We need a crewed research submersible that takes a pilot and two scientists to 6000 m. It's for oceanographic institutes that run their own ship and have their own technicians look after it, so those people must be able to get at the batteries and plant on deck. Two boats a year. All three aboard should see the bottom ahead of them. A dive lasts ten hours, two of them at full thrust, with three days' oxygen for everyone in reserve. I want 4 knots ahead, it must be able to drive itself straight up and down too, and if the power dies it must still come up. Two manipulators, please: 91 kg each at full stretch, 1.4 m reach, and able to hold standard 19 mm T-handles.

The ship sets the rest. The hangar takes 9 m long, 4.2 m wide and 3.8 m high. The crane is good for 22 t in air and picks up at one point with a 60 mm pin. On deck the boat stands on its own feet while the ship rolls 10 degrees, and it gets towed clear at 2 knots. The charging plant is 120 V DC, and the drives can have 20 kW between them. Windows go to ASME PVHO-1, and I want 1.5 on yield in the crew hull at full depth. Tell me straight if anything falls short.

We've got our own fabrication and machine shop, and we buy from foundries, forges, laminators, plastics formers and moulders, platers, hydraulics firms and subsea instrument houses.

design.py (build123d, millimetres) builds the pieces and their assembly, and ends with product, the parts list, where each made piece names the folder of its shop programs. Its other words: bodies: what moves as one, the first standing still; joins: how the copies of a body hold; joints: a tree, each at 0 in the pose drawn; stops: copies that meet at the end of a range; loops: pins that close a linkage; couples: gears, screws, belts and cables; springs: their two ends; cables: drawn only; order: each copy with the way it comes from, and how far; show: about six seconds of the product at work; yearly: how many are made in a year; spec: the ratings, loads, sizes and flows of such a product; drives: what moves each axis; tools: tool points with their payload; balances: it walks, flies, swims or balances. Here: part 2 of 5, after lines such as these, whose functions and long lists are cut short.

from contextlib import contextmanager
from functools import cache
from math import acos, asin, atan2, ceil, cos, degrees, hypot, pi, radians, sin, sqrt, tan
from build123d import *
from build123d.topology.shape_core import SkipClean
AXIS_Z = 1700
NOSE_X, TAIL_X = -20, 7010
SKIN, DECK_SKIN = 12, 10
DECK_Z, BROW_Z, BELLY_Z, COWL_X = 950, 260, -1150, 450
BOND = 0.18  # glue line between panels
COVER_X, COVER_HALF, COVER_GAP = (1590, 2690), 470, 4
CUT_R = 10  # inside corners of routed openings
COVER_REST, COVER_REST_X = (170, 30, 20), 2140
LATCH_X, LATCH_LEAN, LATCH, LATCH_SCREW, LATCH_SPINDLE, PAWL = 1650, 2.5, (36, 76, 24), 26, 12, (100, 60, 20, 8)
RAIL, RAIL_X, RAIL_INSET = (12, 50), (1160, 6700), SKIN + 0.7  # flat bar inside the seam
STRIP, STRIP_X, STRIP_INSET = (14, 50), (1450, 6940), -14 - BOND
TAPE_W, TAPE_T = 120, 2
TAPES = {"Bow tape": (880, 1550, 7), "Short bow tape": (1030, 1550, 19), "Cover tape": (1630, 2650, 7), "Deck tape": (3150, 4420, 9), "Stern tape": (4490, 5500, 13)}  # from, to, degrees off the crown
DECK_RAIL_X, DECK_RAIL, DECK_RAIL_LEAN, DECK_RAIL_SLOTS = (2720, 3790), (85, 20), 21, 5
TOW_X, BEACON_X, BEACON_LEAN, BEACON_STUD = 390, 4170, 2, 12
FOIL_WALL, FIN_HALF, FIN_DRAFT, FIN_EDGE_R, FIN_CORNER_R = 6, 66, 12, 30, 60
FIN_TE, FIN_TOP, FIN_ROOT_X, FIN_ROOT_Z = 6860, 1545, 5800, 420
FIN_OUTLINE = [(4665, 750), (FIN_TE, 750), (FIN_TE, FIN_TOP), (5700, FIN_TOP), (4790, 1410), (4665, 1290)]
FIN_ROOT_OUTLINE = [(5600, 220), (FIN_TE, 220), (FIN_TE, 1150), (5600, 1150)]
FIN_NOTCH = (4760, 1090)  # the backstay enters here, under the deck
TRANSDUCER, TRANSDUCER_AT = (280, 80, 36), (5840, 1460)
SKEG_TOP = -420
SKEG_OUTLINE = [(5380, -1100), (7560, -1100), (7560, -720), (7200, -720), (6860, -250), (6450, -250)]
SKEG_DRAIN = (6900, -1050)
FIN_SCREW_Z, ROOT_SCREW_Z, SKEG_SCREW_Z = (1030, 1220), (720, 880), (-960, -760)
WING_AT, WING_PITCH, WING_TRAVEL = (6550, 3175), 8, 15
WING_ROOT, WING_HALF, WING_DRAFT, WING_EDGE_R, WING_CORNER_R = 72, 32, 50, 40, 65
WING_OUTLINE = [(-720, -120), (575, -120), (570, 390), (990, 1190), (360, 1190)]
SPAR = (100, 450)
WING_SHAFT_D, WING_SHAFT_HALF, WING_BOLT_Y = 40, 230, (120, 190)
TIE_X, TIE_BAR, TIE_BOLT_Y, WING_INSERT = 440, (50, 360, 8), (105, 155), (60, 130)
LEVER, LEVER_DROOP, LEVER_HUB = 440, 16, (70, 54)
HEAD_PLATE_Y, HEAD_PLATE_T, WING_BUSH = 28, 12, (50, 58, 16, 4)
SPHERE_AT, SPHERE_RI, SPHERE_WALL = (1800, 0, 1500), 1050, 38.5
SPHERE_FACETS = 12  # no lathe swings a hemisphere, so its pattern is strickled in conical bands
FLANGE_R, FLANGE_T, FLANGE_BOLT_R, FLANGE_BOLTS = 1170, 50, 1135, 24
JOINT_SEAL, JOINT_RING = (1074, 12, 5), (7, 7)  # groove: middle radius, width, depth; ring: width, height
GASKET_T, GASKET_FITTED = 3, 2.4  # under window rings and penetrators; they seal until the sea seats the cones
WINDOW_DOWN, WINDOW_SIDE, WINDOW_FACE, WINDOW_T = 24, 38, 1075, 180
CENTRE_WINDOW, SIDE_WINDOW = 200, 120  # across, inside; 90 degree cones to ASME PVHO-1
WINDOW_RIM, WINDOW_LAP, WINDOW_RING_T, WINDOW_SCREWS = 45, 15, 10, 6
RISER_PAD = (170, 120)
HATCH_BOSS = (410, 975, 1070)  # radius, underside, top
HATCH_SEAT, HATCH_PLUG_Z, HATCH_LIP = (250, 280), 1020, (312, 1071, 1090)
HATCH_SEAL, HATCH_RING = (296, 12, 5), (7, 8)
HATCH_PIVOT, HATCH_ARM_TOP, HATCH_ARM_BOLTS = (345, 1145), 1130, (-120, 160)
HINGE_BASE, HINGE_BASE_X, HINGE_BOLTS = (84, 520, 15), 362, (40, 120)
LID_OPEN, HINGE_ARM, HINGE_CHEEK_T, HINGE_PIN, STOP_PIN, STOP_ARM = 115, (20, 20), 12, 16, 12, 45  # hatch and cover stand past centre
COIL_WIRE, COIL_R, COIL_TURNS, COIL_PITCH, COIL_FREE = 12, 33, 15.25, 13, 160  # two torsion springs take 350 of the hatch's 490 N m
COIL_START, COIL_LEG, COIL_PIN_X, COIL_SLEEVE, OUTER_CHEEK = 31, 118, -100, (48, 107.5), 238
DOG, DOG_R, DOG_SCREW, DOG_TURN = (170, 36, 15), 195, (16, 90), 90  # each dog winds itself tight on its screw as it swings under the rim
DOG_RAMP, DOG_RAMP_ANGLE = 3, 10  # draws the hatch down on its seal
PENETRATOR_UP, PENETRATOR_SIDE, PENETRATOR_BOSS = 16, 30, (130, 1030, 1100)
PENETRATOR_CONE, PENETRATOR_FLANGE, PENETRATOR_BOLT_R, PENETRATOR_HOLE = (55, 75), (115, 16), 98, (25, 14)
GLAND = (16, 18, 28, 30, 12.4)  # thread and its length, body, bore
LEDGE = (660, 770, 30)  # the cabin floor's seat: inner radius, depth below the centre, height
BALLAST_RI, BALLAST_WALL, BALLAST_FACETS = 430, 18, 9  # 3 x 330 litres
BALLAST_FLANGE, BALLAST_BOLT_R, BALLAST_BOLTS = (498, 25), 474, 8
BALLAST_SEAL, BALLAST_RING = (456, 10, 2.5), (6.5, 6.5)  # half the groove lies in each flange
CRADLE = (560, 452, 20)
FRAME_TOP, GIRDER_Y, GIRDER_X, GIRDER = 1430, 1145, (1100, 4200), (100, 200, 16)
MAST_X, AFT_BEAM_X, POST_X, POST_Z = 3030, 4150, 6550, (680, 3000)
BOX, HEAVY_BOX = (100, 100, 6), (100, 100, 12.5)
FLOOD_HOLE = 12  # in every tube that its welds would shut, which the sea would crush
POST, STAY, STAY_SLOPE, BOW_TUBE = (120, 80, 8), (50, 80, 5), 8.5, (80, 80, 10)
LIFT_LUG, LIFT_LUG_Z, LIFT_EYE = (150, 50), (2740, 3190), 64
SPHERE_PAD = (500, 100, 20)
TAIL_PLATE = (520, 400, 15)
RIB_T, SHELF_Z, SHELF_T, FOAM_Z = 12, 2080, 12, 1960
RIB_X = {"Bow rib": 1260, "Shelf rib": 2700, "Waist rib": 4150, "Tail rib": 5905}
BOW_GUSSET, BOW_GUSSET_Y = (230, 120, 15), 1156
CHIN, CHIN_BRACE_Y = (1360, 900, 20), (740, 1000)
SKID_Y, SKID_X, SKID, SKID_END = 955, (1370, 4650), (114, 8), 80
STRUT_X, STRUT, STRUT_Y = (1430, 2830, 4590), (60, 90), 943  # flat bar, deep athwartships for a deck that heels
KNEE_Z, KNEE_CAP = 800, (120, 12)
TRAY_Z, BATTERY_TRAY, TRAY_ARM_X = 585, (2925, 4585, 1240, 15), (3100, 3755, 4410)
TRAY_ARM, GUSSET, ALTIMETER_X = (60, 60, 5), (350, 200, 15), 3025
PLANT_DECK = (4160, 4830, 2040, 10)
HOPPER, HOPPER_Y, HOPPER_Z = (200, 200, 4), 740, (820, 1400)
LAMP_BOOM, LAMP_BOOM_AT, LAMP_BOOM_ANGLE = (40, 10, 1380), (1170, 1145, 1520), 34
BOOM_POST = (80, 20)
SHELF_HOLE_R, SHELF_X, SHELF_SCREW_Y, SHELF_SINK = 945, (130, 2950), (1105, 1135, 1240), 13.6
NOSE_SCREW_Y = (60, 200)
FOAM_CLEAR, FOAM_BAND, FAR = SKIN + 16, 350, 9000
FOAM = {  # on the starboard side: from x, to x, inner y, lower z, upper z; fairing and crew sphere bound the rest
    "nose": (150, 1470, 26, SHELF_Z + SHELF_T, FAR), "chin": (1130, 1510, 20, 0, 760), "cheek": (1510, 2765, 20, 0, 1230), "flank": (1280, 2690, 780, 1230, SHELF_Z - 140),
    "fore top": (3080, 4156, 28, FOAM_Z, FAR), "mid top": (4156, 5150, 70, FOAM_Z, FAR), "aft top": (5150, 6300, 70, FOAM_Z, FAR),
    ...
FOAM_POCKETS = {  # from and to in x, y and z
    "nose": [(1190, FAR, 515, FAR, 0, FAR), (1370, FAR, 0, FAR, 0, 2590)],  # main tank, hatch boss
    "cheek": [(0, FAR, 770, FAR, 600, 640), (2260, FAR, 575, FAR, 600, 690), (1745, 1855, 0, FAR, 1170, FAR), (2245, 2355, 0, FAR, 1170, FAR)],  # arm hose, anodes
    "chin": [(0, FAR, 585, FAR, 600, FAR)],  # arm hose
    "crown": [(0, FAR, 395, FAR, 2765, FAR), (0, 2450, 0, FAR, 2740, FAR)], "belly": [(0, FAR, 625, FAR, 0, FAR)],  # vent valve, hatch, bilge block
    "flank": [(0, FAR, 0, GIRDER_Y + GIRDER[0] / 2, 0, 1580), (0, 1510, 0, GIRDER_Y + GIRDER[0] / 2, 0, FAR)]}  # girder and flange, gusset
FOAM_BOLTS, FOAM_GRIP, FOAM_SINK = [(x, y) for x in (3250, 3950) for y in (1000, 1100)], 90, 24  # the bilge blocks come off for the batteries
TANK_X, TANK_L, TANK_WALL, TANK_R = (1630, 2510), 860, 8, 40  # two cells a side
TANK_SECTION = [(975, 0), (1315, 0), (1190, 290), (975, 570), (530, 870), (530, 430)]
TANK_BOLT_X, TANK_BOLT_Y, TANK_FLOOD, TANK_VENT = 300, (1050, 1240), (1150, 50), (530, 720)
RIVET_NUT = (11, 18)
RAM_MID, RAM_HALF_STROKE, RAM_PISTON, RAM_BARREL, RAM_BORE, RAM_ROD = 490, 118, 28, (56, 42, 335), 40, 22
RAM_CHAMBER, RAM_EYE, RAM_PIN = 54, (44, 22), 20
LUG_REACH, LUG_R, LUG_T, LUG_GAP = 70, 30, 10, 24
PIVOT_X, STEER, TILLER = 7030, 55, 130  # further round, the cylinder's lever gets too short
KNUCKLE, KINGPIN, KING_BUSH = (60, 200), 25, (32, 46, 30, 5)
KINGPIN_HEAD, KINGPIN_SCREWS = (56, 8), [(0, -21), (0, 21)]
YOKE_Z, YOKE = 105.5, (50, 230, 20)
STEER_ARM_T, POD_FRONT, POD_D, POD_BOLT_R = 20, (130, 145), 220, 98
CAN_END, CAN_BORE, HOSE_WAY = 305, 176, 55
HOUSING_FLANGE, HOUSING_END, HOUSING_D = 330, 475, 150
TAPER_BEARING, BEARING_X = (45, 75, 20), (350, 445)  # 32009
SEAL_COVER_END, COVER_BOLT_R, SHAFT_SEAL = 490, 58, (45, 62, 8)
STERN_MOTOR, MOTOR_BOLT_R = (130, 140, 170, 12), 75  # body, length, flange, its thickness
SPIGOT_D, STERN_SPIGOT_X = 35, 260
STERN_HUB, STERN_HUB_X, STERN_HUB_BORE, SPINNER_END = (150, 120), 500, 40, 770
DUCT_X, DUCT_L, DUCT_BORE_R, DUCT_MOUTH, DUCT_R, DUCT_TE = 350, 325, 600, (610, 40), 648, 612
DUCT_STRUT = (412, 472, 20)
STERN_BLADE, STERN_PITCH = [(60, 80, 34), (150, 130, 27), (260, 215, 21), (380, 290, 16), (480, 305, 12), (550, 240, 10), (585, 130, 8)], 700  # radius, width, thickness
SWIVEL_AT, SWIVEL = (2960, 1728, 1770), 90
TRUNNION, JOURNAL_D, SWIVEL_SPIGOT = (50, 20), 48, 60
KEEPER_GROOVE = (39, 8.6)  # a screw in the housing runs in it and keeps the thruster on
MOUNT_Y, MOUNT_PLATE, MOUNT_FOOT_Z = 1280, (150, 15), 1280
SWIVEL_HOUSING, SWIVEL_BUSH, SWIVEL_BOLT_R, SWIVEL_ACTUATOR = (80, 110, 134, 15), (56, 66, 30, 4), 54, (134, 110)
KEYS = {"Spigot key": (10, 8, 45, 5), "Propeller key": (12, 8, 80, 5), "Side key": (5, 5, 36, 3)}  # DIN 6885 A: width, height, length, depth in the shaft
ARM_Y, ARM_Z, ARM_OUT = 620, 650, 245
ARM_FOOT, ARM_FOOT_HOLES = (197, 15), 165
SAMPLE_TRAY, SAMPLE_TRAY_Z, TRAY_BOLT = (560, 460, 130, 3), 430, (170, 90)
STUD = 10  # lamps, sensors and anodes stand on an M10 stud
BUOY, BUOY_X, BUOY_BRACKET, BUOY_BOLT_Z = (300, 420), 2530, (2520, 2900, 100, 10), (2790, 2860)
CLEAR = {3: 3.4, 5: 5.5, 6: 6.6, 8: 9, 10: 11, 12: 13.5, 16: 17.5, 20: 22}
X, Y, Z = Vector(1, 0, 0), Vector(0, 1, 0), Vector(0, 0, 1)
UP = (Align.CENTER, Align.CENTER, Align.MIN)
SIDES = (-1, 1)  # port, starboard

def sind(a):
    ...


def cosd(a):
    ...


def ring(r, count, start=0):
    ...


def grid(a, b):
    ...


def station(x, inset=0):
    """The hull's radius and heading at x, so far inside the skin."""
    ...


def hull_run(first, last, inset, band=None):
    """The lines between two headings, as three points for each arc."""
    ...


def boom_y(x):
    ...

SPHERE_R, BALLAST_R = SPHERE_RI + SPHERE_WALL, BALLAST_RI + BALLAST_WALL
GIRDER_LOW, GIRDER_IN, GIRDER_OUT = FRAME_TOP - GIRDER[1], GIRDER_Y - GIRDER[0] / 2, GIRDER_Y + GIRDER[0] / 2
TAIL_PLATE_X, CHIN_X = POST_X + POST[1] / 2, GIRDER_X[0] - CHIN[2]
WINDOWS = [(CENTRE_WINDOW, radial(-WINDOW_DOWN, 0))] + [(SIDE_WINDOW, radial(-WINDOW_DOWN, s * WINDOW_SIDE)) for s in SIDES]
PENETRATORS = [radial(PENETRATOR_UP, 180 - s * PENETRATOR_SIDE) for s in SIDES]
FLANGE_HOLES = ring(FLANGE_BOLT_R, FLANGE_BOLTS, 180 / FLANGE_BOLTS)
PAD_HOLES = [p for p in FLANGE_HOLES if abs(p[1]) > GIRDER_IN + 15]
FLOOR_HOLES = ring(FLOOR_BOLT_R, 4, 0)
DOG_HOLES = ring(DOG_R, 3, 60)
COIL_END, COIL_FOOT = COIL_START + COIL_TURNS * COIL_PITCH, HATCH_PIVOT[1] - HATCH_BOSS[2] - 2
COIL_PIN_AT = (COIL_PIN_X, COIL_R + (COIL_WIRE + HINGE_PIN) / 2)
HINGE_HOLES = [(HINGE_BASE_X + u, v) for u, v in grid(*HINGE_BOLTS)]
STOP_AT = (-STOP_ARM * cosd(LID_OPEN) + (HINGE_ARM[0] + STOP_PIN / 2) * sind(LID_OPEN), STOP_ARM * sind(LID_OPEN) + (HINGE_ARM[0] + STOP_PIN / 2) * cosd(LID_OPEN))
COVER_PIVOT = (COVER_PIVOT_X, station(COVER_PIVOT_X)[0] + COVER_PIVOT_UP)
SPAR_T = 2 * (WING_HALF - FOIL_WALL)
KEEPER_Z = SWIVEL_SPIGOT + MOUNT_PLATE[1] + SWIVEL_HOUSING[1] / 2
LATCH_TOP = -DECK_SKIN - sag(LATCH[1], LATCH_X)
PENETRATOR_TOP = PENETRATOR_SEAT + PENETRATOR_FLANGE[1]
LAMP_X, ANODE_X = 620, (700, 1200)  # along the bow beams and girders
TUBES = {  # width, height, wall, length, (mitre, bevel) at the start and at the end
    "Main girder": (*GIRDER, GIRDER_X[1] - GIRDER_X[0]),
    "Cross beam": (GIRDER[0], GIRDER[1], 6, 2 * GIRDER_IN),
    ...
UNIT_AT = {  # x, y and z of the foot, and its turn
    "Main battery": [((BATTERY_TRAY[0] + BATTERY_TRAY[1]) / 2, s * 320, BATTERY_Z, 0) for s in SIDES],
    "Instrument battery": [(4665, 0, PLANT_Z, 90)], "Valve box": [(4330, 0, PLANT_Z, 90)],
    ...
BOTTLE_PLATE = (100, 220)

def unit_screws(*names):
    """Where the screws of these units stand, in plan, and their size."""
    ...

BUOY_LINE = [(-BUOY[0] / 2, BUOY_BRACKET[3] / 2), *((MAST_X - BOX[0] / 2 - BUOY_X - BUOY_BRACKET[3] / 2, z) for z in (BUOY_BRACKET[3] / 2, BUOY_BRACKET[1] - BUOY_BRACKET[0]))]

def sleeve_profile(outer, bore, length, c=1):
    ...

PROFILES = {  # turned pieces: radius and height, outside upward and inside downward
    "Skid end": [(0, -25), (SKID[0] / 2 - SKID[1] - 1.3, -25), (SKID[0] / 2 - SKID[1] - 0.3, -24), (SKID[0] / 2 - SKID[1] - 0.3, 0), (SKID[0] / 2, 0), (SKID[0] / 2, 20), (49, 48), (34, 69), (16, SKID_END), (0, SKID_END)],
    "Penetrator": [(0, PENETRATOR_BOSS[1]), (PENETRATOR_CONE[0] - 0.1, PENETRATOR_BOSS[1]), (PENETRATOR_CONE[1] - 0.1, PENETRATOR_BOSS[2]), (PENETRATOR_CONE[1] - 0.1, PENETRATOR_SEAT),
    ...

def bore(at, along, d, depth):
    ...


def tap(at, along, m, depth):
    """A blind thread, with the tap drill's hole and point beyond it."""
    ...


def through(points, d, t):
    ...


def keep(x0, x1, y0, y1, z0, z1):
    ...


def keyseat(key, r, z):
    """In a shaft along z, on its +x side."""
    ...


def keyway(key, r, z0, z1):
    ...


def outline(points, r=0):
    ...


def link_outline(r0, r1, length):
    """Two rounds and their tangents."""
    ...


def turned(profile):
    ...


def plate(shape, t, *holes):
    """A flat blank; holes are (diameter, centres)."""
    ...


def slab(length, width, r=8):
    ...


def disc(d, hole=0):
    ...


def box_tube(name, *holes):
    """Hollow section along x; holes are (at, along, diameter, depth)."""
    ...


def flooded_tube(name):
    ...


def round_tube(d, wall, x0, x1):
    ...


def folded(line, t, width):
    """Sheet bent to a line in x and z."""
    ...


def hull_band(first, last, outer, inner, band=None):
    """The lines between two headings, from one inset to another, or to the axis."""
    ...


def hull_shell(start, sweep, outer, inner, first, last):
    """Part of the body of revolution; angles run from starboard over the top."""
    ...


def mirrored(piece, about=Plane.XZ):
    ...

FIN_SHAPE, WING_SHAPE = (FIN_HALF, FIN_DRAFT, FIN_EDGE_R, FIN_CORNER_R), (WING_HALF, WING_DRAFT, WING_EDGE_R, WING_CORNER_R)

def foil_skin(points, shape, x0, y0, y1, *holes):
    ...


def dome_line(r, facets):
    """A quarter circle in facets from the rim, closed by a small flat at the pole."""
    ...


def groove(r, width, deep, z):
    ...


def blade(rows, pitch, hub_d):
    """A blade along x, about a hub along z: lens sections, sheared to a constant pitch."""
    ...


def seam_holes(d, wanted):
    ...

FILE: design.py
@cache
def make_cover_rest():
    """Bonded under the deck; the cover's edge lands on it."""
    (length, height, t), r = COVER_REST, station(COVER_REST_X, DECK_SKIN + BOND)[0]
    with BuildSketch() as shape:
        with Locations((0, -r)):
            Circle(r)
        with Locations((0, -height)):
            Rectangle(length, 2 * height, align=(Align.CENTER, Align.MIN), mode=Mode.INTERSECT)
    return plate(shape.sketch, t)


LATCH_TAPS = [((0, s * LATCH_SCREW, LATCH_TOP), -Z, 8, 12) for s in SIDES]


@cache
def make_cover_latch():
    with BuildPart() as part:
        extrude(Plane.XY.offset(LATCH_TOP) * slab(*LATCH[:2], 3), -LATCH[2])
        bore((0, 0, LATCH_TOP), -Z, LATCH_SPINDLE + 0.1, LATCH[2])
        bore((0, 0, LATCH_TOP - 6), -Z, 2 * LATCH_SPINDLE + 0.1, 12)
        for hole in LATCH_TAPS:
            bore(*hole)
    return part.part


@cache
def make_cover_pawl():
    """A key turns it from the deck, its tail from below."""
    (ahead, tail, width, t), low = PAWL, LATCH_TOP - LATCH[2] - 0.5
    with BuildPart() as part:
        extrude(disc(LATCH_SPINDLE), low)
        extrude(Plane.XY.offset(LATCH_TOP - 6.1) * disc(2 * LATCH_SPINDLE), -11.8)
        extrude(Plane.XZ * outline([(tail, low), (25 - ahead, low), (25 - ahead, -DECK_SKIN - 4), (-ahead, -DECK_SKIN - 4), (-ahead, low - t), (tail, low - t)]), width / 2, both=True)
        Box(7, 7, 16, mode=Mode.SUBTRACT)
    return part.part


def seam_bar(span, inset, section, hole):
    with BuildPart() as part:
        extrude(Rot(180, 0, 0) * hull_band(station(span[0])[1], station(span[1])[1], inset, inset + section[0]), section[1] / 2, both=True)
        seam_holes(hole, lambda x, z: True)
    return part.part


@cache
def make_port_seam_rail():
    return seam_bar(RAIL_X, RAIL_INSET, RAIL, 8)


@cache
def make_starboard_seam_rail():
    return mirrored(make_port_seam_rail())


@cache
def make_port_seam_strip():
    return seam_bar(STRIP_X, STRIP_INSET, STRIP, CLEAR[8])


@cache
def make_starboard_seam_strip():
    return mirrored(make_port_seam_strip())


@cache
def make_tape(name):
    x0, x1, _ = TAPES[name]
    with SkipClean(), BuildPart() as part:
        add(hull_shell(85, 10, -TAPE_T - BOND, -BOND, station(x0)[1], station(x1)[1]))
        keep(0, TAIL_X, -TAPE_W / 2, TAPE_W / 2, 0, 1500)
    return part.part


@cache
def make_deck_rail():
    (x0, x1), (height, t) = DECK_RAIL_X, DECK_RAIL
    step = (x1 - x0 - 40) / DECK_RAIL_SLOTS
    with BuildPart() as part:
        with BuildSketch():
            add(hull_band(station(x0)[1], station(x1)[1], -height, -BOND))
            for x in (x0 + 20 + step * (k + 0.5) for k in range(DECK_RAIL_SLOTS)):
                with Locations((x, station(x)[0] + height / 2 - 4)):
                    SlotOverall(step - 50, 38, rotation=station(x)[1], mode=Mode.SUBTRACT)
        extrude(amount=t)
    return part.part


def on_deck(x0, x1, y=0):
    """The deck's line from x0 to x1, seen from the cover's pivot."""
    point = lambda x: (x - COVER_PIVOT[0], sqrt(station(x, -BOND)[0] ** 2 - y * y) - COVER_PIVOT[1])
    return point(x0), point((x0 + x1) / 2), point(x1)


def on_deck_outline(foot, corners):
    with BuildSketch() as shape:
        with BuildLine():
            ThreePointArc(*foot)
            Polyline(foot[2], *corners, foot[0])
        make_face()
    return shape.sketch


@cache
def make_cover_hinge_cheek():
    foot = on_deck(COVER_X[1] + 3, COVER_X[1] + 110, HINGE_ARM[1] / 2 + HINGE_CHEEK_T)
    shape = on_deck_outline(foot, [(STOP_AT[0] + 22, STOP_AT[1] + 18), (STOP_AT[0] - 14, STOP_AT[1] + 18), (-20, 14), (-20, -14)])
    return plate(shape, HINGE_CHEEK_T, (HINGE_PIN, [(0, 0)]), (STOP_PIN, [STOP_AT]))


@cache
def make_cover_hinge_arm():
    foot, r = on_deck(COVER_X[1] - 330, COVER_X[1] - 20), HINGE_ARM[0]
    with BuildSketch() as shape:
        add(on_deck_outline(foot, [(foot[2][0] + 14, -r), (0, -r), (0, r), (-90, r), (foot[0][0], foot[0][1] + 14)]))
        Circle(r)
    return plate(shape.sketch, HINGE_ARM[1], (HINGE_PIN + 0.5, [(0, 0)]))


@cache
def make_cover_handle():
    foot = on_deck(COVER_X[0] - 40, COVER_X[0] + 150)
    with BuildSketch() as shape:
        add(on_deck_outline(foot, [(foot[2][0] - 12, foot[2][1] + 50), (foot[0][0] + 45, foot[2][1] + 50), (foot[0][0], foot[0][1] + 12)]))
        with Locations((foot[1][0] + 16, foot[2][1] + 22)):
            SlotOverall(100, 26, mode=Mode.SUBTRACT)
    return plate(shape.sketch, HINGE_ARM[1])


# ================================================================ fin, skeg and wing
def fin_notch():
    x, z = FIN_NOTCH
    return outline([(x - 200, z - 200), (x, z - 200), (x, z), (x - 200, z)], CUT_R)


@cache
def make_port_fin():
    with BuildPart() as part:
        add(foil_skin(FIN_OUTLINE, FIN_SHAPE, 0, DECK_Z, 2000, (CLEAR[8], [(POST_X, z) for z in FIN_SCREW_Z] + [TRANSDUCER_AT]), (WING_SHAFT_D + 4, [(WING_AT[0], WING_AT[1] - AXIS_Z)])))
        extrude(fin_notch(), FIN_HALF, mode=Mode.SUBTRACT)
    return part.part


@cache
def make_starboard_fin():
    return mirrored(make_port_fin(), Plane.XY)


@cache
def make_port_fin_root():
    return foil_skin(FIN_ROOT_OUTLINE, FIN_SHAPE, FIN_ROOT_X, FIN_ROOT_Z, DECK_Z, (CLEAR[8], [(POST_X, z) for z in ROOT_SCREW_Z]))


@cache
def make_starboard_fin_root():
    return mirrored(make_port_fin_root(), Plane.XY)


@cache
def make_port_skeg():
    return foil_skin(SKEG_OUTLINE, FIN_SHAPE, 0, -2000, SKEG_TOP, (CLEAR[8], [(POST_X, z) for z in SKEG_SCREW_Z]), (FLOOD_HOLE, [SKEG_DRAIN]))


@cache
def make_starboard_skeg():
    return mirrored(make_port_skeg(), Plane.XY)


@cache
def make_right_wing_skin():
    """The top of the starboard panel and, turned over, the underside of the port one."""
    return foil_skin(WING_OUTLINE, WING_SHAPE, -1000, WING_ROOT, 2000, (CLEAR[12], [(0, y) for y in WING_BOLT_Y]), (CLEAR[8], [(TIE_X, y) for y in TIE_BOLT_Y]))


@cache
def make_left_wing_skin():
    return mirrored(make_right_wing_skin())


@cache
def make_wing_spar():
    with BuildPart() as part:
        with Locations((0, WING_ROOT, 0)):
            Box(SPAR[0], SPAR[1], SPAR_T, align=(Align.CENTER, Align.MIN, Align.CENTER))
        bore((0, WING_ROOT, 0), Y, WING_SHAFT_D + 0.5, WING_SHAFT_HALF - WING_ROOT + 2)
        for y in WING_BOLT_Y:
            bore((0, y, SPAR_T / 2), -Z, CLEAR[12], SPAR_T)
    return part.part


@cache
def make_wing_insert():
    with BuildPart() as part:
        with Locations((TIE_X, WING_ROOT, 0)):
            Box(*WING_INSERT, SPAR_T, align=(Align.CENTER, Align.MIN, Align.CENTER))
        for y in TIE_BOLT_Y:
            bore((TIE_X, y, SPAR_T / 2), -Z, 8, SPAR_T)
    return part.part


@cache
def make_wing_tie():
    return plate(slab(*TIE_BAR[:2], 20), TIE_BAR[2], (CLEAR[8], [(0, s * y) for s in SIDES for y in TIE_BOLT_Y]))


@cache
def make_wing_shaft():
    with BuildPart() as part:
        add(turned(PROFILES["Wing shaft"]))
        for z, d in [(0, HINGE_PIN)] + [(s * y, 12) for s in SIDES for y in WING_BOLT_Y]:
            bore((WING_SHAFT_D / 2, 0, z), -X, d, WING_SHAFT_D)
    return part.part


@cache
def make_lever_hub():
    with BuildPart() as part:
        add(turned(PROFILES["Lever hub"]))
        bore((LEVER_HUB[0] / 2, 0, LEVER_HUB[1] / 2), -X, HINGE_PIN, LEVER_HUB[0])
    return part.part


@cache
def make_wing_lever():
    return plate(link_outline(LEVER_HUB[0] / 2 + 12, LUG_R, LEVER), LUG_T, (LEVER_HUB[0] + 0.2, [(0, 0)]), (RAM_PIN, [(LEVER, 0)]))


@cache
def make_head_plate():
    drop = WING_AT[1] - POST_Z[1] - LUG_T
    with BuildSketch() as shape:
        Circle(POST[1] / 2)
        Rectangle(POST[1], drop, align=(Align.CENTER, Align.MAX))
    return plate(shape.sketch, HEAD_PLATE_T, (WING_BUSH[0], [(0, 0)]))


@cache
def make_post_cap():
    return plate(slab(POST[1], POST[0] - 4), LUG_T, (30, [(0, 0)]))


@cache
def make_cylinder_lug():
    with BuildSketch() as shape:
        Circle(LUG_R)
        Rectangle(2 * LUG_R, LUG_REACH, align=(Align.CENTER, Align.MAX))
    return plate(shape.sketch, LUG_T, (RAM_PIN, [(0, 0)]))


def ram_eye():
    extrude(Plane.XZ * disc(RAM_EYE[0], RAM_PIN + 0.1), RAM_EYE[1] / 2, both=True)


@cache
def make_cylinder_barrel():
    d, z0, z1 = RAM_BARREL
    with BuildPart() as part:
        ram_eye()
        with Locations((0, 0, 14)):
            Box(26, RAM_EYE[1] - 2, z0 - 14, align=UP)
        add(turned([(0, z0), (d / 2, z0), (d / 2, z1), (RAM_ROD / 2 + 0.05, z1), (RAM_ROD / 2 + 0.05, RAM_CHAMBER + 2 * RAM_HALF_STROKE + RAM_PISTON),
                    (RAM_BORE / 2, RAM_CHAMBER + 2 * RAM_HALF_STROKE + RAM_PISTON), (RAM_BORE / 2, RAM_CHAMBER), (0, RAM_CHAMBER)]))
    return part.part


@cache
def make_cylinder_rod():
    back = RAM_CHAMBER + RAM_HALF_STROKE - RAM_MID
    with BuildPart() as part:
        ram_eye()
        add(turned([(0, back), (RAM_BORE / 2 - 0.05, back), (RAM_BORE / 2 - 0.05, back + RAM_PISTON), (RAM_ROD / 2, back + RAM_PISTON), (RAM_ROD / 2, -28), (RAM_ROD / 2 - 2, -26), (RAM_ROD / 2 - 2, -16), (0, -16)]))
    return part.part


# ================================================================ crew sphere and ballast spheres
def window_boss_line(inside):
    """The cone of a boss inside the cabin."""
    r = inside / 2 + WINDOW_T + WINDOW_RIM
    return [(inside / 2 + 55, WINDOW_FACE - WINDOW_T), (r, sqrt(SPHERE_RI ** 2 - r ** 2) - 12)]


def window_boss(inside):
    line = window_boss_line(inside)
    return plug([*line, (line[1][0], WINDOW_FACE)])


def riser_pad(inside, place):
    """The middle of a level land on top of a boss, which the boss is fed through"""
    r, z = window_boss_line(inside)[0]
    return (place * Pos(0, -r - 12, z + 6)).position + Z * RISER_PAD[1]


def window_line(inside, past=0):
    """The cone of a window and its seat, run on so far at both ends."""
    return [(inside / 2 - past, WINDOW_FACE - WINDOW_T - past), (inside / 2 + WINDOW_T + past, WINDOW_FACE + past)]


def hatch_line(z0, z1):
    return [(HATCH_SEAT[0] + (HATCH_SEAT[1] - HATCH_SEAT[0]) * (z - HATCH_BOSS[1]) / (HATCH_BOSS[2] - HATCH_BOSS[1]), z) for z in (z0, z1)]


def plug(line, less=0):
    return turned([(0, line[0][1]), *((r - less, z) for r, z in line), (0, line[-1][1])])


def window_screws(inside):
    return ring(inside / 2 + WINDOW_T + WINDOW_RIM / 2, WINDOW_SCREWS)


def hemisphere_outside(r, facets, flange_r, flange_t):
    line = dome_line(r, facets)
    return [(flange_r, 0), (flange_r - 1, flange_t), (r - (r - line[1][0]) * flange_t / line[1][1], flange_t), *line[1:]]


def lower_casting(stock=0):
    """The lower hemisphere without its screw holes; stock is what grinding takes off the window seats."""
    inside, (r, depth, high) = dome_line(SPHERE_RI, SPHERE_FACETS), LEDGE
    wall_at = lambda z: next(a[0] + (b[0] - a[0]) * (z - a[1]) / (b[1] - a[1]) for a, b in zip(inside, inside[1:]) if b[1] > z)
    inside = [p for p in inside if p[1] < depth] + [(wall_at(depth), depth), (r, depth), (r - 4, depth + high)] + [p for p in inside if p[0] < r - 20]
    with BuildPart() as part:
        add(turned([(u, -v) for u, v in hemisphere_outside(SPHERE_R, SPHERE_FACETS, FLANGE_R, FLANGE_T) + inside[::-1]]))
        for size, place in WINDOWS:
            add(place * window_boss(size))
            add(Pos(riser_pad(size, place)) * plug([(10, -RISER_PAD[1] - 60), (RISER_PAD[0] / 2, -RISER_PAD[1] / 2), (RISER_PAD[0] / 2, 0)]))
        for size, place in WINDOWS:
            add(place * plug(window_line(size, 20), stock), mode=Mode.SUBTRACT)
        add(groove(*JOINT_SEAL, -JOINT_SEAL[2]), mode=Mode.SUBTRACT)
    return part.part


@cache
def make_lower_hemisphere():
    with BuildPart() as part:
        add(lower_casting())
        for size, place in WINDOWS:
            for u, v in window_screws(size):
                tap((place * Pos(u, v, WINDOW_FACE)).position, -Plane(place).z_dir, 10, 18)
        for p in FLANGE_HOLES:
            bore((*p, 0), -Z, CLEAR[20] if p in PAD_HOLES else 20, FLANGE_T)
        for p in FLOOR_HOLES:
            tap((*p, -LEDGE[1]), -Z, 8, 14)
    return part.part


def penetrator_line(past=0):
    (r0, r1), (_, z0, z1) = PENETRATOR_CONE, PENETRATOR_BOSS
    grow = past * (r1 - r0) / (z1 - z0)
    return [(r0 - grow, z0 - past), (r1 + grow, z1 + past)]


def upper_casting(stock=0):
    with BuildPart() as part:
        add(turned(hemisphere_outside(SPHERE_R, SPHERE_FACETS, FLANGE_R, FLANGE_T) + dome_line(SPHERE_RI, SPHERE_FACETS)[::-1]))
        add(plug([(HATCH_BOSS[0] + 8, HATCH_BOSS[1]), (HATCH_BOSS[0], HATCH_BOSS[2])]))
        add(plug([(HATCH_BOSS[0], HATCH_BOSS[2]), (HATCH_BOSS[0], SPHERE_R + 10)]), mode=Mode.SUBTRACT)
        add(plug(hatch_line(HATCH_BOSS[1] - 20, HATCH_BOSS[2] + 20), stock), mode=Mode.SUBTRACT)
        add(groove(*HATCH_SEAL, HATCH_BOSS[2] - HATCH_SEAL[2]), mode=Mode.SUBTRACT)
        for place in PENETRATORS:
            add(place * plug([(PENETRATOR_BOSS[0], z) for z in PENETRATOR_BOSS[1:]]))
            add(place * plug(penetrator_line(20), stock), mode=Mode.SUBTRACT)
    return part.part


@cache
def make_upper_hemisphere():
    with BuildPart() as part:
        add(upper_casting())
        through(FLANGE_HOLES, CLEAR[20], FLANGE_T)
        for p in HINGE_HOLES:
            tap((*p, HATCH_BOSS[2]), -Z, 10, 18)
        for place in PENETRATORS:
            for u, v in ring(PENETRATOR_BOLT_R, 4, 45):
                tap((place * Pos(u, v, PENETRATOR_BOSS[2])).position, -Plane(place).z_dir, 10, 18)
    return part.part


@cache
def make_seal(size, section):
    """As fitted: stretched by 2% onto the inner wall of its groove, where the sea presses it."""
    with BuildPart() as part:
        add(groove(size[0] - (size[1] - section[0]) / 2, *section, 0))
    return part.part


@cache
def make_window(inside):
    return plug(window_line(inside))


@cache
def make_window_ring(inside, t=WINDOW_RING_T):
    across = inside + 2 * WINDOW_T
    return plate(disc(across + 2 * WINDOW_RIM, across - 2 * WINDOW_LAP), t, (CLEAR[10], window_screws(inside)))


def make_centre_window_ring():
    return make_window_ring(CENTRE_WINDOW)


def make_side_window_ring():
    return make_window_ring(SIDE_WINDOW)


def make_centre_window_gasket():
    return make_window_ring(CENTRE_WINDOW, GASKET_T)


def make_side_window_gasket():
    return make_window_ring(SIDE_WINDOW, GASKET_T)


@cache
def make_penetrator_gasket():
    return plate(disc(2 * PENETRATOR_FLANGE[0], 2 * PENETRATOR_CONE[1] + 2), GASKET_T, (CLEAR[10], ring(PENETRATOR_BOLT_R, 4, 45)))


@cache
def make_hull_gland():
    m, length, d, height, way = GLAND
    return turned([(way / 2, -length), (m / 2, -length), (m / 2, 0), (d / 2, 0), (d / 2, height - 6), (d / 2 - 4, height), (way / 2, height)])


@cache
def make_penetrator():
    with BuildPart() as part:
        add(turned(PROFILES["Penetrator"]))
        for u, v in ring(PENETRATOR_BOLT_R, 4, 45):
            bore((u, v, PENETRATOR_TOP), -Z, CLEAR[10], PENETRATOR_FLANGE[1])
        for u, v in ring(PENETRATOR_HOLE[0], 4):
            bore((u, v, PENETRATOR_TOP), -Z, PENETRATOR_HOLE[1], PENETRATOR_TOP - PENETRATOR_BOSS[1])
            bore((u, v, PENETRATOR_TOP), -Z, GLAND[0], GLAND[1] + 4)
    return part.part


def hatch_casting(stock=0):
    r, z0, z1 = HATCH_LIP
    return plug([*((u + stock, v) for u, v in hatch_line(HATCH_PLUG_Z, z0)), (r - 1, z0), (r, z1)])


@cache
def make_hatch():
    with BuildPart() as part:
        add(hatch_casting())
        for x in HATCH_ARM_BOLTS:
            tap((x, 0, HATCH_LIP[2]), -Z, 12, 22)
        for p in DOG_HOLES:
            tap((*p, HATCH_PLUG_Z), Z, DOG_SCREW[0], 34)
    return part.part


@cache
def make_hatch_arm():
    r, t, tip, (u, v) = *HINGE_ARM, HATCH_ARM_BOLTS[0] - HATCH_PIVOT[0] - 30, COIL_PIN_AT
    low, top = HATCH_LIP[2] - HATCH_PIVOT[1], HATCH_ARM_TOP - HATCH_PIVOT[1]
    with BuildPart() as part:
        with BuildSketch():
            add(outline([(tip, low), (-60, low), (-30, -r), (0, -r), (0, r), (u + 36, r), (u + 14, v + 20), (u - 18, v + 20), (u - 60, top), (tip, top)]))
            Circle(r)
            Circle(HINGE_PIN / 2 + 0.25, mode=Mode.SUBTRACT)
        extrude(amount=t)
        through([COIL_PIN_AT], HINGE_PIN, t)
        for x in HATCH_ARM_BOLTS:
            bore((x - HATCH_PIVOT[0], top, t / 2), -Y, CLEAR[12], top - low)
    return part.part


@cache
def make_hinge_base():
    legs = [(HATCH_PIVOT[0] + COIL_R - HINGE_BASE_X, s * COIL_END) for s in SIDES]
    return plate(slab(*HINGE_BASE[:2]), HINGE_BASE[2], (CLEAR[10], grid(*HINGE_BOLTS)), (COIL_WIRE + 0.5, legs))


@cache
def make_hinge_shaft():
    return round_tube(HINGE_PIN, 0, *(s * (OUTER_CHEEK + HINGE_CHEEK_T) for s in SIDES))


@cache
def make_spring_sleeve():
    return turned(PROFILES["Spring sleeve"])


@cache
def make_starboard_hatch_spring():
    """One leg lies under the hatch arm's cross pin, the other stands in the hinge base."""
    with BuildPart() as part:
        with BuildSketch(Plane.XY.offset(-COIL_END - COIL_WIRE / 2)):
            add(disc(2 * COIL_R + COIL_WIRE + 0.2, 2 * COIL_R - COIL_WIRE - 0.2))
        extrude(amount=COIL_END - COIL_START + COIL_WIRE + 0.1)
        for at, along, length in (((0, COIL_R, -COIL_START), -X, COIL_LEG), ((COIL_R, 0, -COIL_END), -Y, COIL_FOOT)):
            with Locations(Plane(at, z_dir=along)):
                Cylinder(COIL_WIRE / 2, length, align=UP)
    return part.part


@cache
def make_port_hatch_spring():
    return mirrored(make_starboard_hatch_spring(), Plane.XY)


@cache
def make_hatch_dog():
    with BuildPart() as part:
        add(plate(slab(*DOG[:2], 12), DOG[2], (DOG_SCREW[0], [(0, 0)])))
        split(bisect_by=Plane((DOG[0] / 2, 0, DOG_RAMP), z_dir=(-sind(DOG_RAMP_ANGLE), 0, cosd(DOG_RAMP_ANGLE))))
    return part.part


@cache
def make_hinge_cheek():
    low = HATCH_BOSS[2] + HINGE_BASE[2] - HATCH_PIVOT[1]
    shape = outline([(-22, low), (STOP_AT[0] + 16, low), (STOP_AT[0] + 16, STOP_AT[1] + 16), (STOP_AT[0] - 14, STOP_AT[1] + 16), (-22, 14)], 3)
    return plate(shape, HINGE_CHEEK_T, (HINGE_PIN + 0.3, [(0, 0)]), (STOP_PIN, [STOP_AT]))


def ballast_casting():
    with BuildPart() as part:
        add(turned(hemisphere_outside(BALLAST_R, BALLAST_FACETS, *BALLAST_FLANGE) + dome_line(BALLAST_RI, BALLAST_FACETS)[::-1]))
        add(groove(*BALLAST_SEAL, 0), mode=Mode.SUBTRACT)
    return part.part


BALLAST_POLE = dome_line(BALLAST_R, BALLAST_FACETS)[-1][1]


@cache
def make_ballast_hemisphere():
    with BuildPart() as part:
        add(ballast_casting())
        through(ring(BALLAST_BOLT_R, BALLAST_BOLTS, 180 / BALLAST_BOLTS), CLEAR[12], BALLAST_FLANGE[1])
        bore((0, 0, BALLAST_POLE), -Z, 20, 2 * BALLAST_WALL)
    return part.part


@cache
def make_cradle_ring():
    return plate(disc(2 * CRADLE[0], 2 * CRADLE[1]), CRADLE[2], (12, ring(BALLAST_BOLT_R, BALLAST_BOLTS, 180 / BALLAST_BOLTS)))


# ================================================================ frame
@cache
def make_main_girder():
    """The tips of the crew sphere's screws stand in its top."""
    tips = [((SPHERE_AT[0] + u - GIRDER_X[0], v - s * GIRDER_Y, GIRDER[1] / 2), -Z, CLEAR[20], GIRDER[2] + 4) for s in SIDES for u, v in PAD_HOLES if v * s > 0]
    return box_tube("Main girder", *tips, *[((x, 0, -GIRDER[1] / 2), Z, STUD, GIRDER[2]) for x in ANODE_X])


@cache
def make_cross_beam():
    return flooded_tube("Cross beam")


@cache
def make_strut_beam():
    return box_tube("Strut beam")


@cache
def make_tail_boom():
    return flooded_tube("Tail boom")


@cache
def make_mast_leg():
    return flooded_tube("Mast leg")


@cache
def make_backstay():
    return flooded_tube("Backstay")


@cache
def make_fin_post():
    return box_tube("Fin post", *[((z + AXIS_Z - POST_Z[0], s * POST[0] / 2, 0), -s * Y, 8, POST[2]) for s in SIDES for z in FIN_SCREW_Z + ROOT_SCREW_Z + SKEG_SCREW_Z])


@cache
def make_knee():
    return flooded_tube("Knee")


@cache
def make_hanger():
    return flooded_tube("Hanger")


@cache
def make_hanger_gusset():
    width, height, t = GUSSET
    return plate(outline([(0, 0), (0, -height), (20, -height), (width, -20), (width, 0)]), t)


@cache
def make_keel():
    return box_tube("Keel", ((ALTIMETER_X - BATTERY_TRAY[0], 0, -BOX[1] / 2), Z, STUD, BOX[2]))


@cache
def make_tray_arm():
    return box_tube("Tray arm")


@cache
def make_bow_beam():
    """Tapped through both walls, as it is turned over for the other side."""
    return box_tube("Bow beam", *[((LAMP_X, 0, s * BOW_TUBE[1] / 2), -s * Z, STUD, BOW_TUBE[2]) for s in SIDES])


NOSE_STUDS = (-300, -110, 110, 300)

@cache
def make_nose_bar():
    return box_tube("Nose bar", *[((TUBES["Nose bar"][3] / 2 + y, 0, -BOW_TUBE[1] / 2), Z, STUD, BOW_TUBE[2]) for y in NOSE_STUDS],
                    *[((TUBES["Nose bar"][3] / 2 + s * y, 0, BOW_TUBE[1] / 2), -Z, 6, BOW_TUBE[2]) for s in SIDES for y in NOSE_SCREW_Y])


@cache
def make_thruster_stub():
    return flooded_tube("Thruster stub")


@cache
def make_shot_hopper():
    return box_tube("Shot hopper")


@cache
def make_hopper_floor():
    return plate(slab(*HOPPER[:2]), RIB_T, (30, [(0, 0)]), (8, ring(55, 2)))


@cache
def make_lifting_lug():
    (w, t), drop = LIFT_LUG, LIFT_LUG_Z[1] - LIFT_LUG_Z[0]
    with BuildPart() as part:
        with BuildSketch():
            Circle(w / 2)
            Rectangle(w, drop, align=(Align.CENTER, Align.MAX))
            Circle(LIFT_EYE / 2, mode=Mode.SUBTRACT)
        extrude(amount=t)
        for z in BUOY_BOLT_Z:
            tap((-w / 2, z - LIFT_LUG_Z[1], t / 2), X, 10, 18)
    return part.part


TOW_TOP = AXIS_Z + round(station(TOW_X)[0]) + 45


@cache
def make_towing_eye():
    """Thick to just under the deck, for a pull from the side; thin on top, for the shackle."""
    with BuildSketch() as shape:
        Circle(35)
        Rectangle(70, TOW_TOP - SHELF_Z, align=(Align.CENTER, Align.MAX))
    with BuildPart() as part:
        add(plate(shape.sketch, 20, (32, [(0, 0)])))
        with Locations((0, SHELF_Z - TOW_TOP, 10)):
            Box(70, TOW_TOP - SHELF_Z - 115, 45, align=(Align.CENTER, Align.MIN, Align.CENTER))
    return part.part


@cache
def make_sphere_pad():
    return plate(slab(*SPHERE_PAD[:2]), SPHERE_PAD[2], (20, [(u, v - GIRDER_Y) for u, v in PAD_HOLES if v > 0]))


@cache
def make_bottle_plate():
    y = UNIT_AT["Air bottle"][1][1] - GIRDER_IN - BOTTLE_PLATE[1] / 2
    return plate(slab(*BOTTLE_PLATE), CRADLE[2], (8, [(0, y)]))


@cache
def make_tail_plate():
    r, half, t = TAIL_PLATE
    with BuildSketch() as shape:
        Circle(r)
        Rectangle(2 * r, 2 * half, mode=Mode.INTERSECT)
    return plate(shape.sketch, t, (100, [(TILLER - 5, 0)]), (70, [(-TILLER, HOSE_WAY)]), (170, [(s * 370, 0) for s in SIDES]))


def rib(name, foot, top):
    """Stands on a girder or boom at y = foot, carries the seam rail on a step, and reaches up to what lies on it."""
    x = RIB_X[name]
    rail = min(station(x + s * RIB_T / 2, RAIL_INSET + RAIL[0])[0] for s in SIDES)
    top_y = sqrt(station(x, 60)[0] ** 2 - (top - AXIS_Z) ** 2)
    low, half = FRAME_TOP - AXIS_Z, RAIL[1] / 2
    shape = outline([(foot - 40, low), (foot + 40, low), (rail + 8, -half - 16), (rail + 8, -half), (rail, -half), (rail, half), (rail - 40, half + 20), (top_y, top - AXIS_Z), (foot - 60, top - AXIS_Z)])
    with BuildPart() as part:
        add(plate(shape, RIB_T, (130, [((foot + rail) / 2 - 40, 20)])))
        for y in SHELF_SCREW_Y if top == SHELF_Z else ():
            tap((y, top - AXIS_Z, RIB_T / 2), -Y, 6, 14)
    return part.part


@cache
def make_bow_rib():
    return rib("Bow rib", GIRDER_Y, SHELF_Z)


@cache
def make_shelf_rib():
    return rib("Shelf rib", GIRDER_Y, SHELF_Z)


@cache
def make_waist_rib():
    return rib("Waist rib", GIRDER_Y, FOAM_Z)


@cache
def make_tail_rib():
    return rib("Tail rib", round(boom_y(RIB_X["Tail rib"])), FOAM_Z)


@cache
def make_chin_plate():
    outer, inner, t = CHIN
    with BuildSketch() as shape:
        Circle(outer)
        with Locations((0, SPHERE_AT[2] - AXIS_Z)):
            Circle(inner, mode=Mode.SUBTRACT)
        with Locations((0, FRAME_TOP - AXIS_Z)):
            Rectangle(2 * GIRDER_OUT + 40, outer, align=(Align.CENTER, Align.MAX), mode=Mode.INTERSECT)
    feet = [(s * ARM_Y + u, ARM_Z - AXIS_Z + v) for s in SIDES for u, v in grid(ARM_FOOT_HOLES, ARM_FOOT_HOLES)]
    tray = [(s * TRAY_BOLT[0], SAMPLE_TRAY_Z + TRAY_BOLT[1] - AXIS_Z) for s in SIDES]
    return plate(shape.sketch, t, (12, feet), (10, tray), (60, [(s * ARM_Y, ARM_Z - AXIS_Z) for s in SIDES]))


@cache
def make_chin_brace():
    aft, half = STRUT_X[0] - KNEE_CAP[0] / 2 - GIRDER_X[0], KNEE_CAP[0] / 2 - 10
    return plate(outline([(0, CHIN_BRACE_Y[0]), (aft, SKID_Y - half), (aft, SKID_Y + half), (0, CHIN_BRACE_Y[1])]), KNEE_CAP[1])


@cache
def make_bow_gusset():
    foot, top, t = BOW_GUSSET
    return plate(outline([(0, 0), (foot, 0), (top, SHELF_Z - FRAME_TOP - 5), (0, SHELF_Z - FRAME_TOP - 5)]), t)


@cache
def make_knee_cap():
    return plate(slab(KNEE_CAP[0], KNEE_CAP[0]), KNEE_CAP[1])


STRUT_FOOT = SKID[0]
STRUT_L = {"Skid strut": KNEE_Z - KNEE_CAP[1] - STRUT_FOOT, "Aft skid strut": FRAME_TOP - 2 * BOX[1] - STRUT_FOOT}


def strut(name):
    with BuildPart() as part:
        Box(STRUT[0], STRUT_L[name], STRUT[1], align=(Align.CENTER, Align.MIN, Align.CENTER))
    return part.part


@cache
def make_skid_strut():
    return strut("Skid strut")


@cache
def make_aft_skid_strut():
    return strut("Aft skid strut")


@cache
def make_skid():
    with BuildPart() as part:
        add(round_tube(*SKID, 0, SKID_X[1] - SKID_X[0]))
        for x in STRUT_X:
            bore((x - SKID_X[0] + (100 if x < STRUT_X[2] else -100), 0, SKID[0] / 2), -Z, FLOOD_HOLE, SKID[1] + 2)
    return part.part


@cache
def make_skid_end():
    return turned(PROFILES["Skid end"])


def plant_plate(size, *units):
    x0, x1, width, t = size
    return plate(slab(x1 - x0, width, 20), t, *[(m, [(x - (x0 + x1) / 2, y)]) for x, y, m in unit_screws(*units)])


PLANT_UNITS = ("Instrument battery", "Power unit", "Valve box", "Seawater pump", "Contactor box")
CABIN_UNITS = ("Oxygen bottle", "Scrubber", "Emergency battery")


@cache
def make_battery_tray():
    return plant_plate(BATTERY_TRAY, "Main battery")


@cache
def make_plant_deck():
    return plant_plate(PLANT_DECK, *PLANT_UNITS)


SHELF_SCREWS = [(RIB_X[n], y) for n in ("Bow rib", "Shelf rib") for y in SHELF_SCREW_Y] + [(TOW_X, y) for y in NOSE_SCREW_Y]
TANK_SCREWS = [(s * TANK_BOLT_X, y) for s in SIDES for y in TANK_BOLT_Y]


@cache
def make_starboard_bow_shelf():
    x0, x1 = SHELF_X
    edge = lambda x: (x, round(sqrt(station(x, 25)[0] ** 2 - (SHELF_Z + SHELF_T - AXIS_Z) ** 2)))
    with BuildSketch() as shape:
        with BuildLine():
            for a, b in ((x0, 400), (400, 800), (800, 1300), (1300, x1)):
                ThreePointArc(edge(a), edge((a + b) / 2), edge(b))
            Polyline(edge(x1), (x1, 560), (SPHERE_AT[0], 560), (SPHERE_AT[0], 26), (x0, 26), edge(x0))
        make_face()
        with Locations(SPHERE_AT[:2]):
            Circle(SHELF_HOLE_R, mode=Mode.SUBTRACT)
    with BuildPart() as part:
        add(plate(shape.sketch, SHELF_T, (CLEAR[8], [(x + u, v) for x in TANK_X for u, v in TANK_SCREWS]), (TANK_FLOOD[1], [(x, TANK_FLOOD[0]) for x in TANK_X])))
        with Locations(*[(*p, SHELF_T) for p in SHELF_SCREWS]):
            CounterSinkHole(CLEAR[6] / 2, SHELF_SINK / 2, SHELF_T, 90)
    return part.part


@cache
def make_port_bow_shelf():
    return mirrored(make_starboard_bow_shelf())


@cache
def make_boom_post():
    return plate(slab(BOOM_POST[0], LAMP_BOOM_AT[2] - FRAME_TOP + 40, 3), BOOM_POST[1], (16, [(0, (LAMP_BOOM_AT[2] - FRAME_TOP - 40) / 2)]))


@cache
def make_lamp_boom():
    d, wall, length = LAMP_BOOM
    with BuildPart() as part:
        add(round_tube(d, wall, 0, length))
        bore((length - 30, 0, -d / 2), Z, STUD, wall + 3)
    return part.part


# ================================================================ buoyancy
FOAM_TAPS = [((x, y, FOAM["girder"][3] - AXIS_Z), Z, 12, 36) for x, y in FOAM_BOLTS]


@cache
def make_foam_block(side, name):
    if side < 0:
        return mirrored(make_foam_block(1, name))
    x0, x1, y, low, high = FOAM[name]
    run = hull_run(station(x0 - 5, FOAM_CLEAR)[1], station(x1 + 5, FOAM_CLEAR)[1], FOAM_CLEAR, FOAM_BAND)
    line, dome = [arc[0] for arc in run] + [run[-1][2]], dome_line(SPHERE_R + 22, SPHERE_FACETS)
    with BuildPart() as part:
        revolve(Rot(-90, 0, 0) * outline([(line[0][0], 0), *line, (line[-1][0], 0)]), Axis.X, 180)
        keep(x0, x1, y, FAR, low - AXIS_Z, high - AXIS_Z)
        if x0 < MAST_X - BOX[0]:
            add(Pos(SPHERE_AT[0], 0, SPHERE_AT[2] - AXIS_Z) * turned([(r, -z) for r, z in dome[:0:-1]] + dome), mode=Mode.SUBTRACT)
        if name == "crown":  # it reaches under the main tank
            (y0, z0), (y1, z1) = TANK_SECTION[0], TANK_SECTION[-1]
            room = outline([(y0 - 15, z0), (FAR, z0), (FAR, FAR), (y1 - 10, FAR), (y1 - 10, z1 - 5)])
            extrude(Pos(0, 0, low - AXIS_Z) * (Plane.YZ * room), FAR, mode=Mode.SUBTRACT)
        for a, b, c, d, e, f in FOAM_POCKETS.get(name, ()):
            with Locations((a, c, e - AXIS_Z)):
                Box(b - a, d - c, f - e, align=Align.MIN, mode=Mode.SUBTRACT)
        for at, along, m, depth in FOAM_TAPS:
            if name == "girder":
                bore(at, along, m, depth)  # potted inserts
            elif name == "bilge":
                bore(at, -Z, CLEAR[m], FOAM_GRIP)
                bore(Vector(at) - Z * FOAM_GRIP, -Z, FOAM_SINK, high)
    return part.part


@cache
def make_rivet_nut():
    return turned(sleeve_profile(RIVET_NUT[0] + 0.04, 8, RIVET_NUT[1], 0.4))


def tank_body(inset=0):
    with BuildPart() as part:
        with BuildSketch(Plane.YZ):
            add(outline(TANK_SECTION))
            if inset:
                offset(amount=-inset, kind=Kind.INTERSECTION)
        extrude(amount=TANK_L / 2 - inset, both=True)
        fillet(part.edges(), TANK_R - inset)
    return part.part


@cache
def make_main_tank():
    with BuildPart() as part:
        add(tank_body())
        add(tank_body(TANK_WALL), mode=Mode.SUBTRACT)
        through(TANK_SCREWS, RIVET_NUT[0], TANK_WALL)
        through([(0, TANK_FLOOD[0])], TANK_FLOOD[1], TANK_WALL)
        bore((0, *TANK_VENT), Y, 20, TANK_WALL)
    return part.part


@cache
def make_buoy_bracket():
    with BuildPart() as part:
        add(folded(BUOY_LINE, BUOY_BRACKET[3], BUOY_BRACKET[2]))
        through([(0, 0)], STUD, BUOY_BRACKET[3])
        for z in BUOY_BOLT_Z:
            bore((BUOY_LINE[1][0] - BUOY_BRACKET[3] / 2, 0, z - BUOY_BRACKET[0]), X, CLEAR[10], BUOY_BRACKET[3])
    return part.part


# ================================================================ stern unit
@cache
def make_yoke_plate():
    r, half, t = YOKE
    back = TAIL_PLATE_X + TAIL_PLATE[2] - PIVOT_X
    with BuildSketch() as shape:
        Circle(r)
        add(outline([(back, -half), (r * sind(22), -r * cosd(22) + 1), (r * sind(22), r * cosd(22) - 1), (back, half)]))
    return plate(shape.sketch, t, (KINGPIN, [(0, 0)]), (6, KINGPIN_SCREWS), (150, [(back + 150, 0)]))


@cache
def make_knuckle():
    return turned(PROFILES["Knuckle"])


@cache
def make_king_bush():
    return turned(PROFILES["King bush"])


@cache
def make_kingpin():
    with BuildPart() as part:
        add(turned(PROFILES["Kingpin"]))
        through(KINGPIN_SCREWS, CLEAR[6], KINGPIN_HEAD[1])
    return part.part


@cache
def make_steering_arm():
    with BuildSketch() as shape:
        add(link_outline(50, LUG_R, TILLER), rotation=90)
        add(outline([(0, -50), (POD_FRONT[0], -70), (POD_FRONT[0], 70), (0, 70)]))
    return plate(shape.sketch, STEER_ARM_T, (KNUCKLE[0] + 0.2, [(0, 0)]), (RAM_PIN, [(0, TILLER)]))


@cache
def make_pod_front():
    return plate(disc(POD_D), POD_FRONT[1] - POD_FRONT[0], (CLEAR[10], ring(POD_BOLT_R, 4, 45)), (40, [(HOSE_WAY, 0)]))


@cache
def make_motor_can():
    with BuildPart() as part:
        add(turned(PROFILES["Motor can"]))
        for p in ring(POD_BOLT_R, 4, 45):
            tap((*p, 0), Z, 10, 20)
            tap((*p, CAN_END - POD_FRONT[1]), -Z, 10, 20)
    return part.part


@cache
def make_bearing_housing():
    with BuildPart() as part:
        add(turned(PROFILES["Bearing housing"]))
        for p in ring(POD_BOLT_R, 4, 45):
            bore((*p, CAN_END), Z, CLEAR[10], HOUSING_FLANGE - CAN_END)
        for p in ring(MOTOR_BOLT_R, 4):
            tap((*p, CAN_END), Z, 8, 15)
        for p in ring(COVER_BOLT_R, 4, 45):
            tap((*p, HOUSING_END), -Z, 8, 18)
    return part.part


@cache
def make_seal_cover():
    with BuildPart() as part:
        add(turned(PROFILES["Seal cover"]))
        for p in ring(COVER_BOLT_R, 4, 45):
            bore((*p, HOUSING_END), Z, CLEAR[8], SEAL_COVER_END - HOUSING_END)
    return part.part


STERN_KEY_X = (STERN_SPIGOT_X + 25, STERN_HUB_X + STERN_HUB[1] / 2)
STERN_SHAFT_END = PROFILES["Propeller shaft"][-1][1]


@cache
def make_propeller_shaft():
    with BuildPart() as part:
        add(turned(PROFILES["Propeller shaft"]))
        keyseat("Spigot key", SPIGOT_D / 2, STERN_KEY_X[0])
        keyseat("Propeller key", STERN_HUB_BORE / 2, STERN_KEY_X[1])
        tap((0, 0, STERN_SHAFT_END), -Z, 16, 32)
    return part.part


@cache
def make_stern_hub():
    with BuildPart() as part:
        add(turned(PROFILES["Stern hub"]))
        keyway("Propeller key", STERN_HUB_BORE / 2, 0, STERN_HUB[1])
    return part.part


@cache
def make_stern_blade():
    return blade(STERN_BLADE, STERN_PITCH, STERN_HUB[0])


@cache
def make_spinner():
    return turned(PROFILES["Spinner"])


@cache
def make_stern_duct():
    mouth_r, mouth_l = DUCT_MOUTH
    with BuildPart() as part:
        with BuildSketch(Plane.XZ):
            with BuildLine():
                Polyline((mouth_r, 0), (DUCT_R - 6, 0), (DUCT_R, 12), (DUCT_TE, DUCT_L), (DUCT_BORE_R, DUCT_L), (DUCT_BORE_R, mouth_l))
                TangentArc((DUCT_BORE_R, mouth_l), (mouth_r, 0), tangent=(0, -1))
            make_face()
        revolve(axis=Axis.Z)
    return part.part


def radial_strut(size, inner, outer):
    x0, x1, t = size
    tip = sqrt(outer ** 2 - t * t / 4)  # its corners touch the duct
    return outline([(inner, x0), (tip, x0), (tip, x1), (inner, x1)])


@cache
def make_duct_strut():
    return plate(radial_strut(DUCT_STRUT, HOUSING_D / 2, DUCT_BORE_R), DUCT_STRUT[2])


@cache
def make_bearing_ring(outer):
    bore_d, d, width = TAPER_BEARING
    return turned(sleeve_profile(d, 60.1, width, 0.5) if outer else sleeve_profile(60, bore_d, width, 0.5))


@cache
def make_shaft_seal():
    return turned(sleeve_profile(SHAFT_SEAL[1], SHAFT_SEAL[0], SHAFT_SEAL[2], 0.3))


@cache
def make_stern_motor():
    d, length, flange, t = STERN_MOTOR
    with BuildPart() as part:
        add(turned([(0, -length), (d / 2 - 8, -length), (d / 2, 8 - length), (d / 2, -t), (flange / 2, -t), (flange / 2, 0), (30.1, 0), (30.1, -55), (40.1, -55), (40.1, -110), (0, -110)]))
        for p in ring(MOTOR_BOLT_R, 4):
            bore((*p, 0), -Z, CLEAR[8], t)
    return part.part


@cache
def make_stern_motor_output():
    with BuildPart() as part:
        add(turned([(0, -109.9), (40, -109.9), (40, -55.1), (30, -55.1), (30, 0), (SPIGOT_D / 2, 0), (SPIGOT_D / 2, -50), (0, -50)]))
        keyway("Spigot key", SPIGOT_D / 2, -50, 0)
    return part.part


@cache
def make_key(name):
    w, h, length, _ = KEYS[name]
    with BuildPart() as part:
        with BuildSketch():
            SlotOverall(length, w)
        extrude(amount=h)
    return part.part


# ================================================================ side thrusters
@cache
def make_thruster_mount():
    w, t = MOUNT_PLATE
    with BuildSketch() as shape:
        Circle(w / 2)
        Rectangle(w, SWIVEL_AT[2] - MOUNT_FOOT_Z, align=(Align.CENTER, Align.MAX))
    return plate(shape.sketch, t, (SWIVEL_BUSH[1] + 4, [(0, 0)]), (CLEAR[10], ring(SWIVEL_BOLT_R, 4, 45)))


@cache
def make_swivel_housing():
    with BuildPart() as part:
        add(turned(PROFILES["Swivel housing"]))
        through(ring(SWIVEL_BOLT_R, 4, 45), CLEAR[10], SWIVEL_HOUSING[3])
        bore((0, SWIVEL_HOUSING[0] / 2, SWIVEL_HOUSING[1] / 2), -Y, 8, SWIVEL_HOUSING[0] / 2)
    return part.part


@cache
def make_swivel_bush():
    return turned(PROFILES["Swivel bush"])


SWIVEL_TAPS = [((*p, 0), -Z, 10, 20) for p in ring(SWIVEL_BOLT_R, 4, 45)]


@cache
def make_swivel_actuator():
    d, length = SWIVEL_ACTUATOR
    with BuildPart() as part:
        add(turned([(30.1, 0), (d / 2, 0), (d / 2, 6 - length), (d / 2 - 6, -length), (30.1, -length), (30.1, -80.1), (42.1, -80.1), (42.1, -34.9), (30.1, -34.9)]))
        for at, along, m, depth in SWIVEL_TAPS:
            bore(at, along, m, depth)
    return part.part


@cache
def make_swivel_output():
    length = SWIVEL_ACTUATOR[1]
    with BuildPart() as part:
        add(turned([(SPIGOT_D / 2, 0), (30, 0), (30, -35), (42, -35), (42, -80), (30, -80), (30, -length), (TRUNNION[1] / 2, -length), (TRUNNION[1] / 2, -SWIVEL_SPIGOT - 1), (SPIGOT_D / 2, -SWIVEL_SPIGOT - 1)]))
        keyway("Spigot key", SPIGOT_D / 2, -SWIVEL_SPIGOT, 0)
    return part.part


@cache
def make_trunnion():
    with BuildPart() as part:
        add(turned(PROFILES["Trunnion"]))
        add(groove(KEEPER_GROOVE[0] / 2 + 5, 10, KEEPER_GROOVE[1], KEEPER_Z - KEEPER_GROOVE[1] / 2), mode=Mode.SUBTRACT)
        keyseat("Spigot key", SPIGOT_D / 2, SWIVEL_SPIGOT / 2)
    return part.part
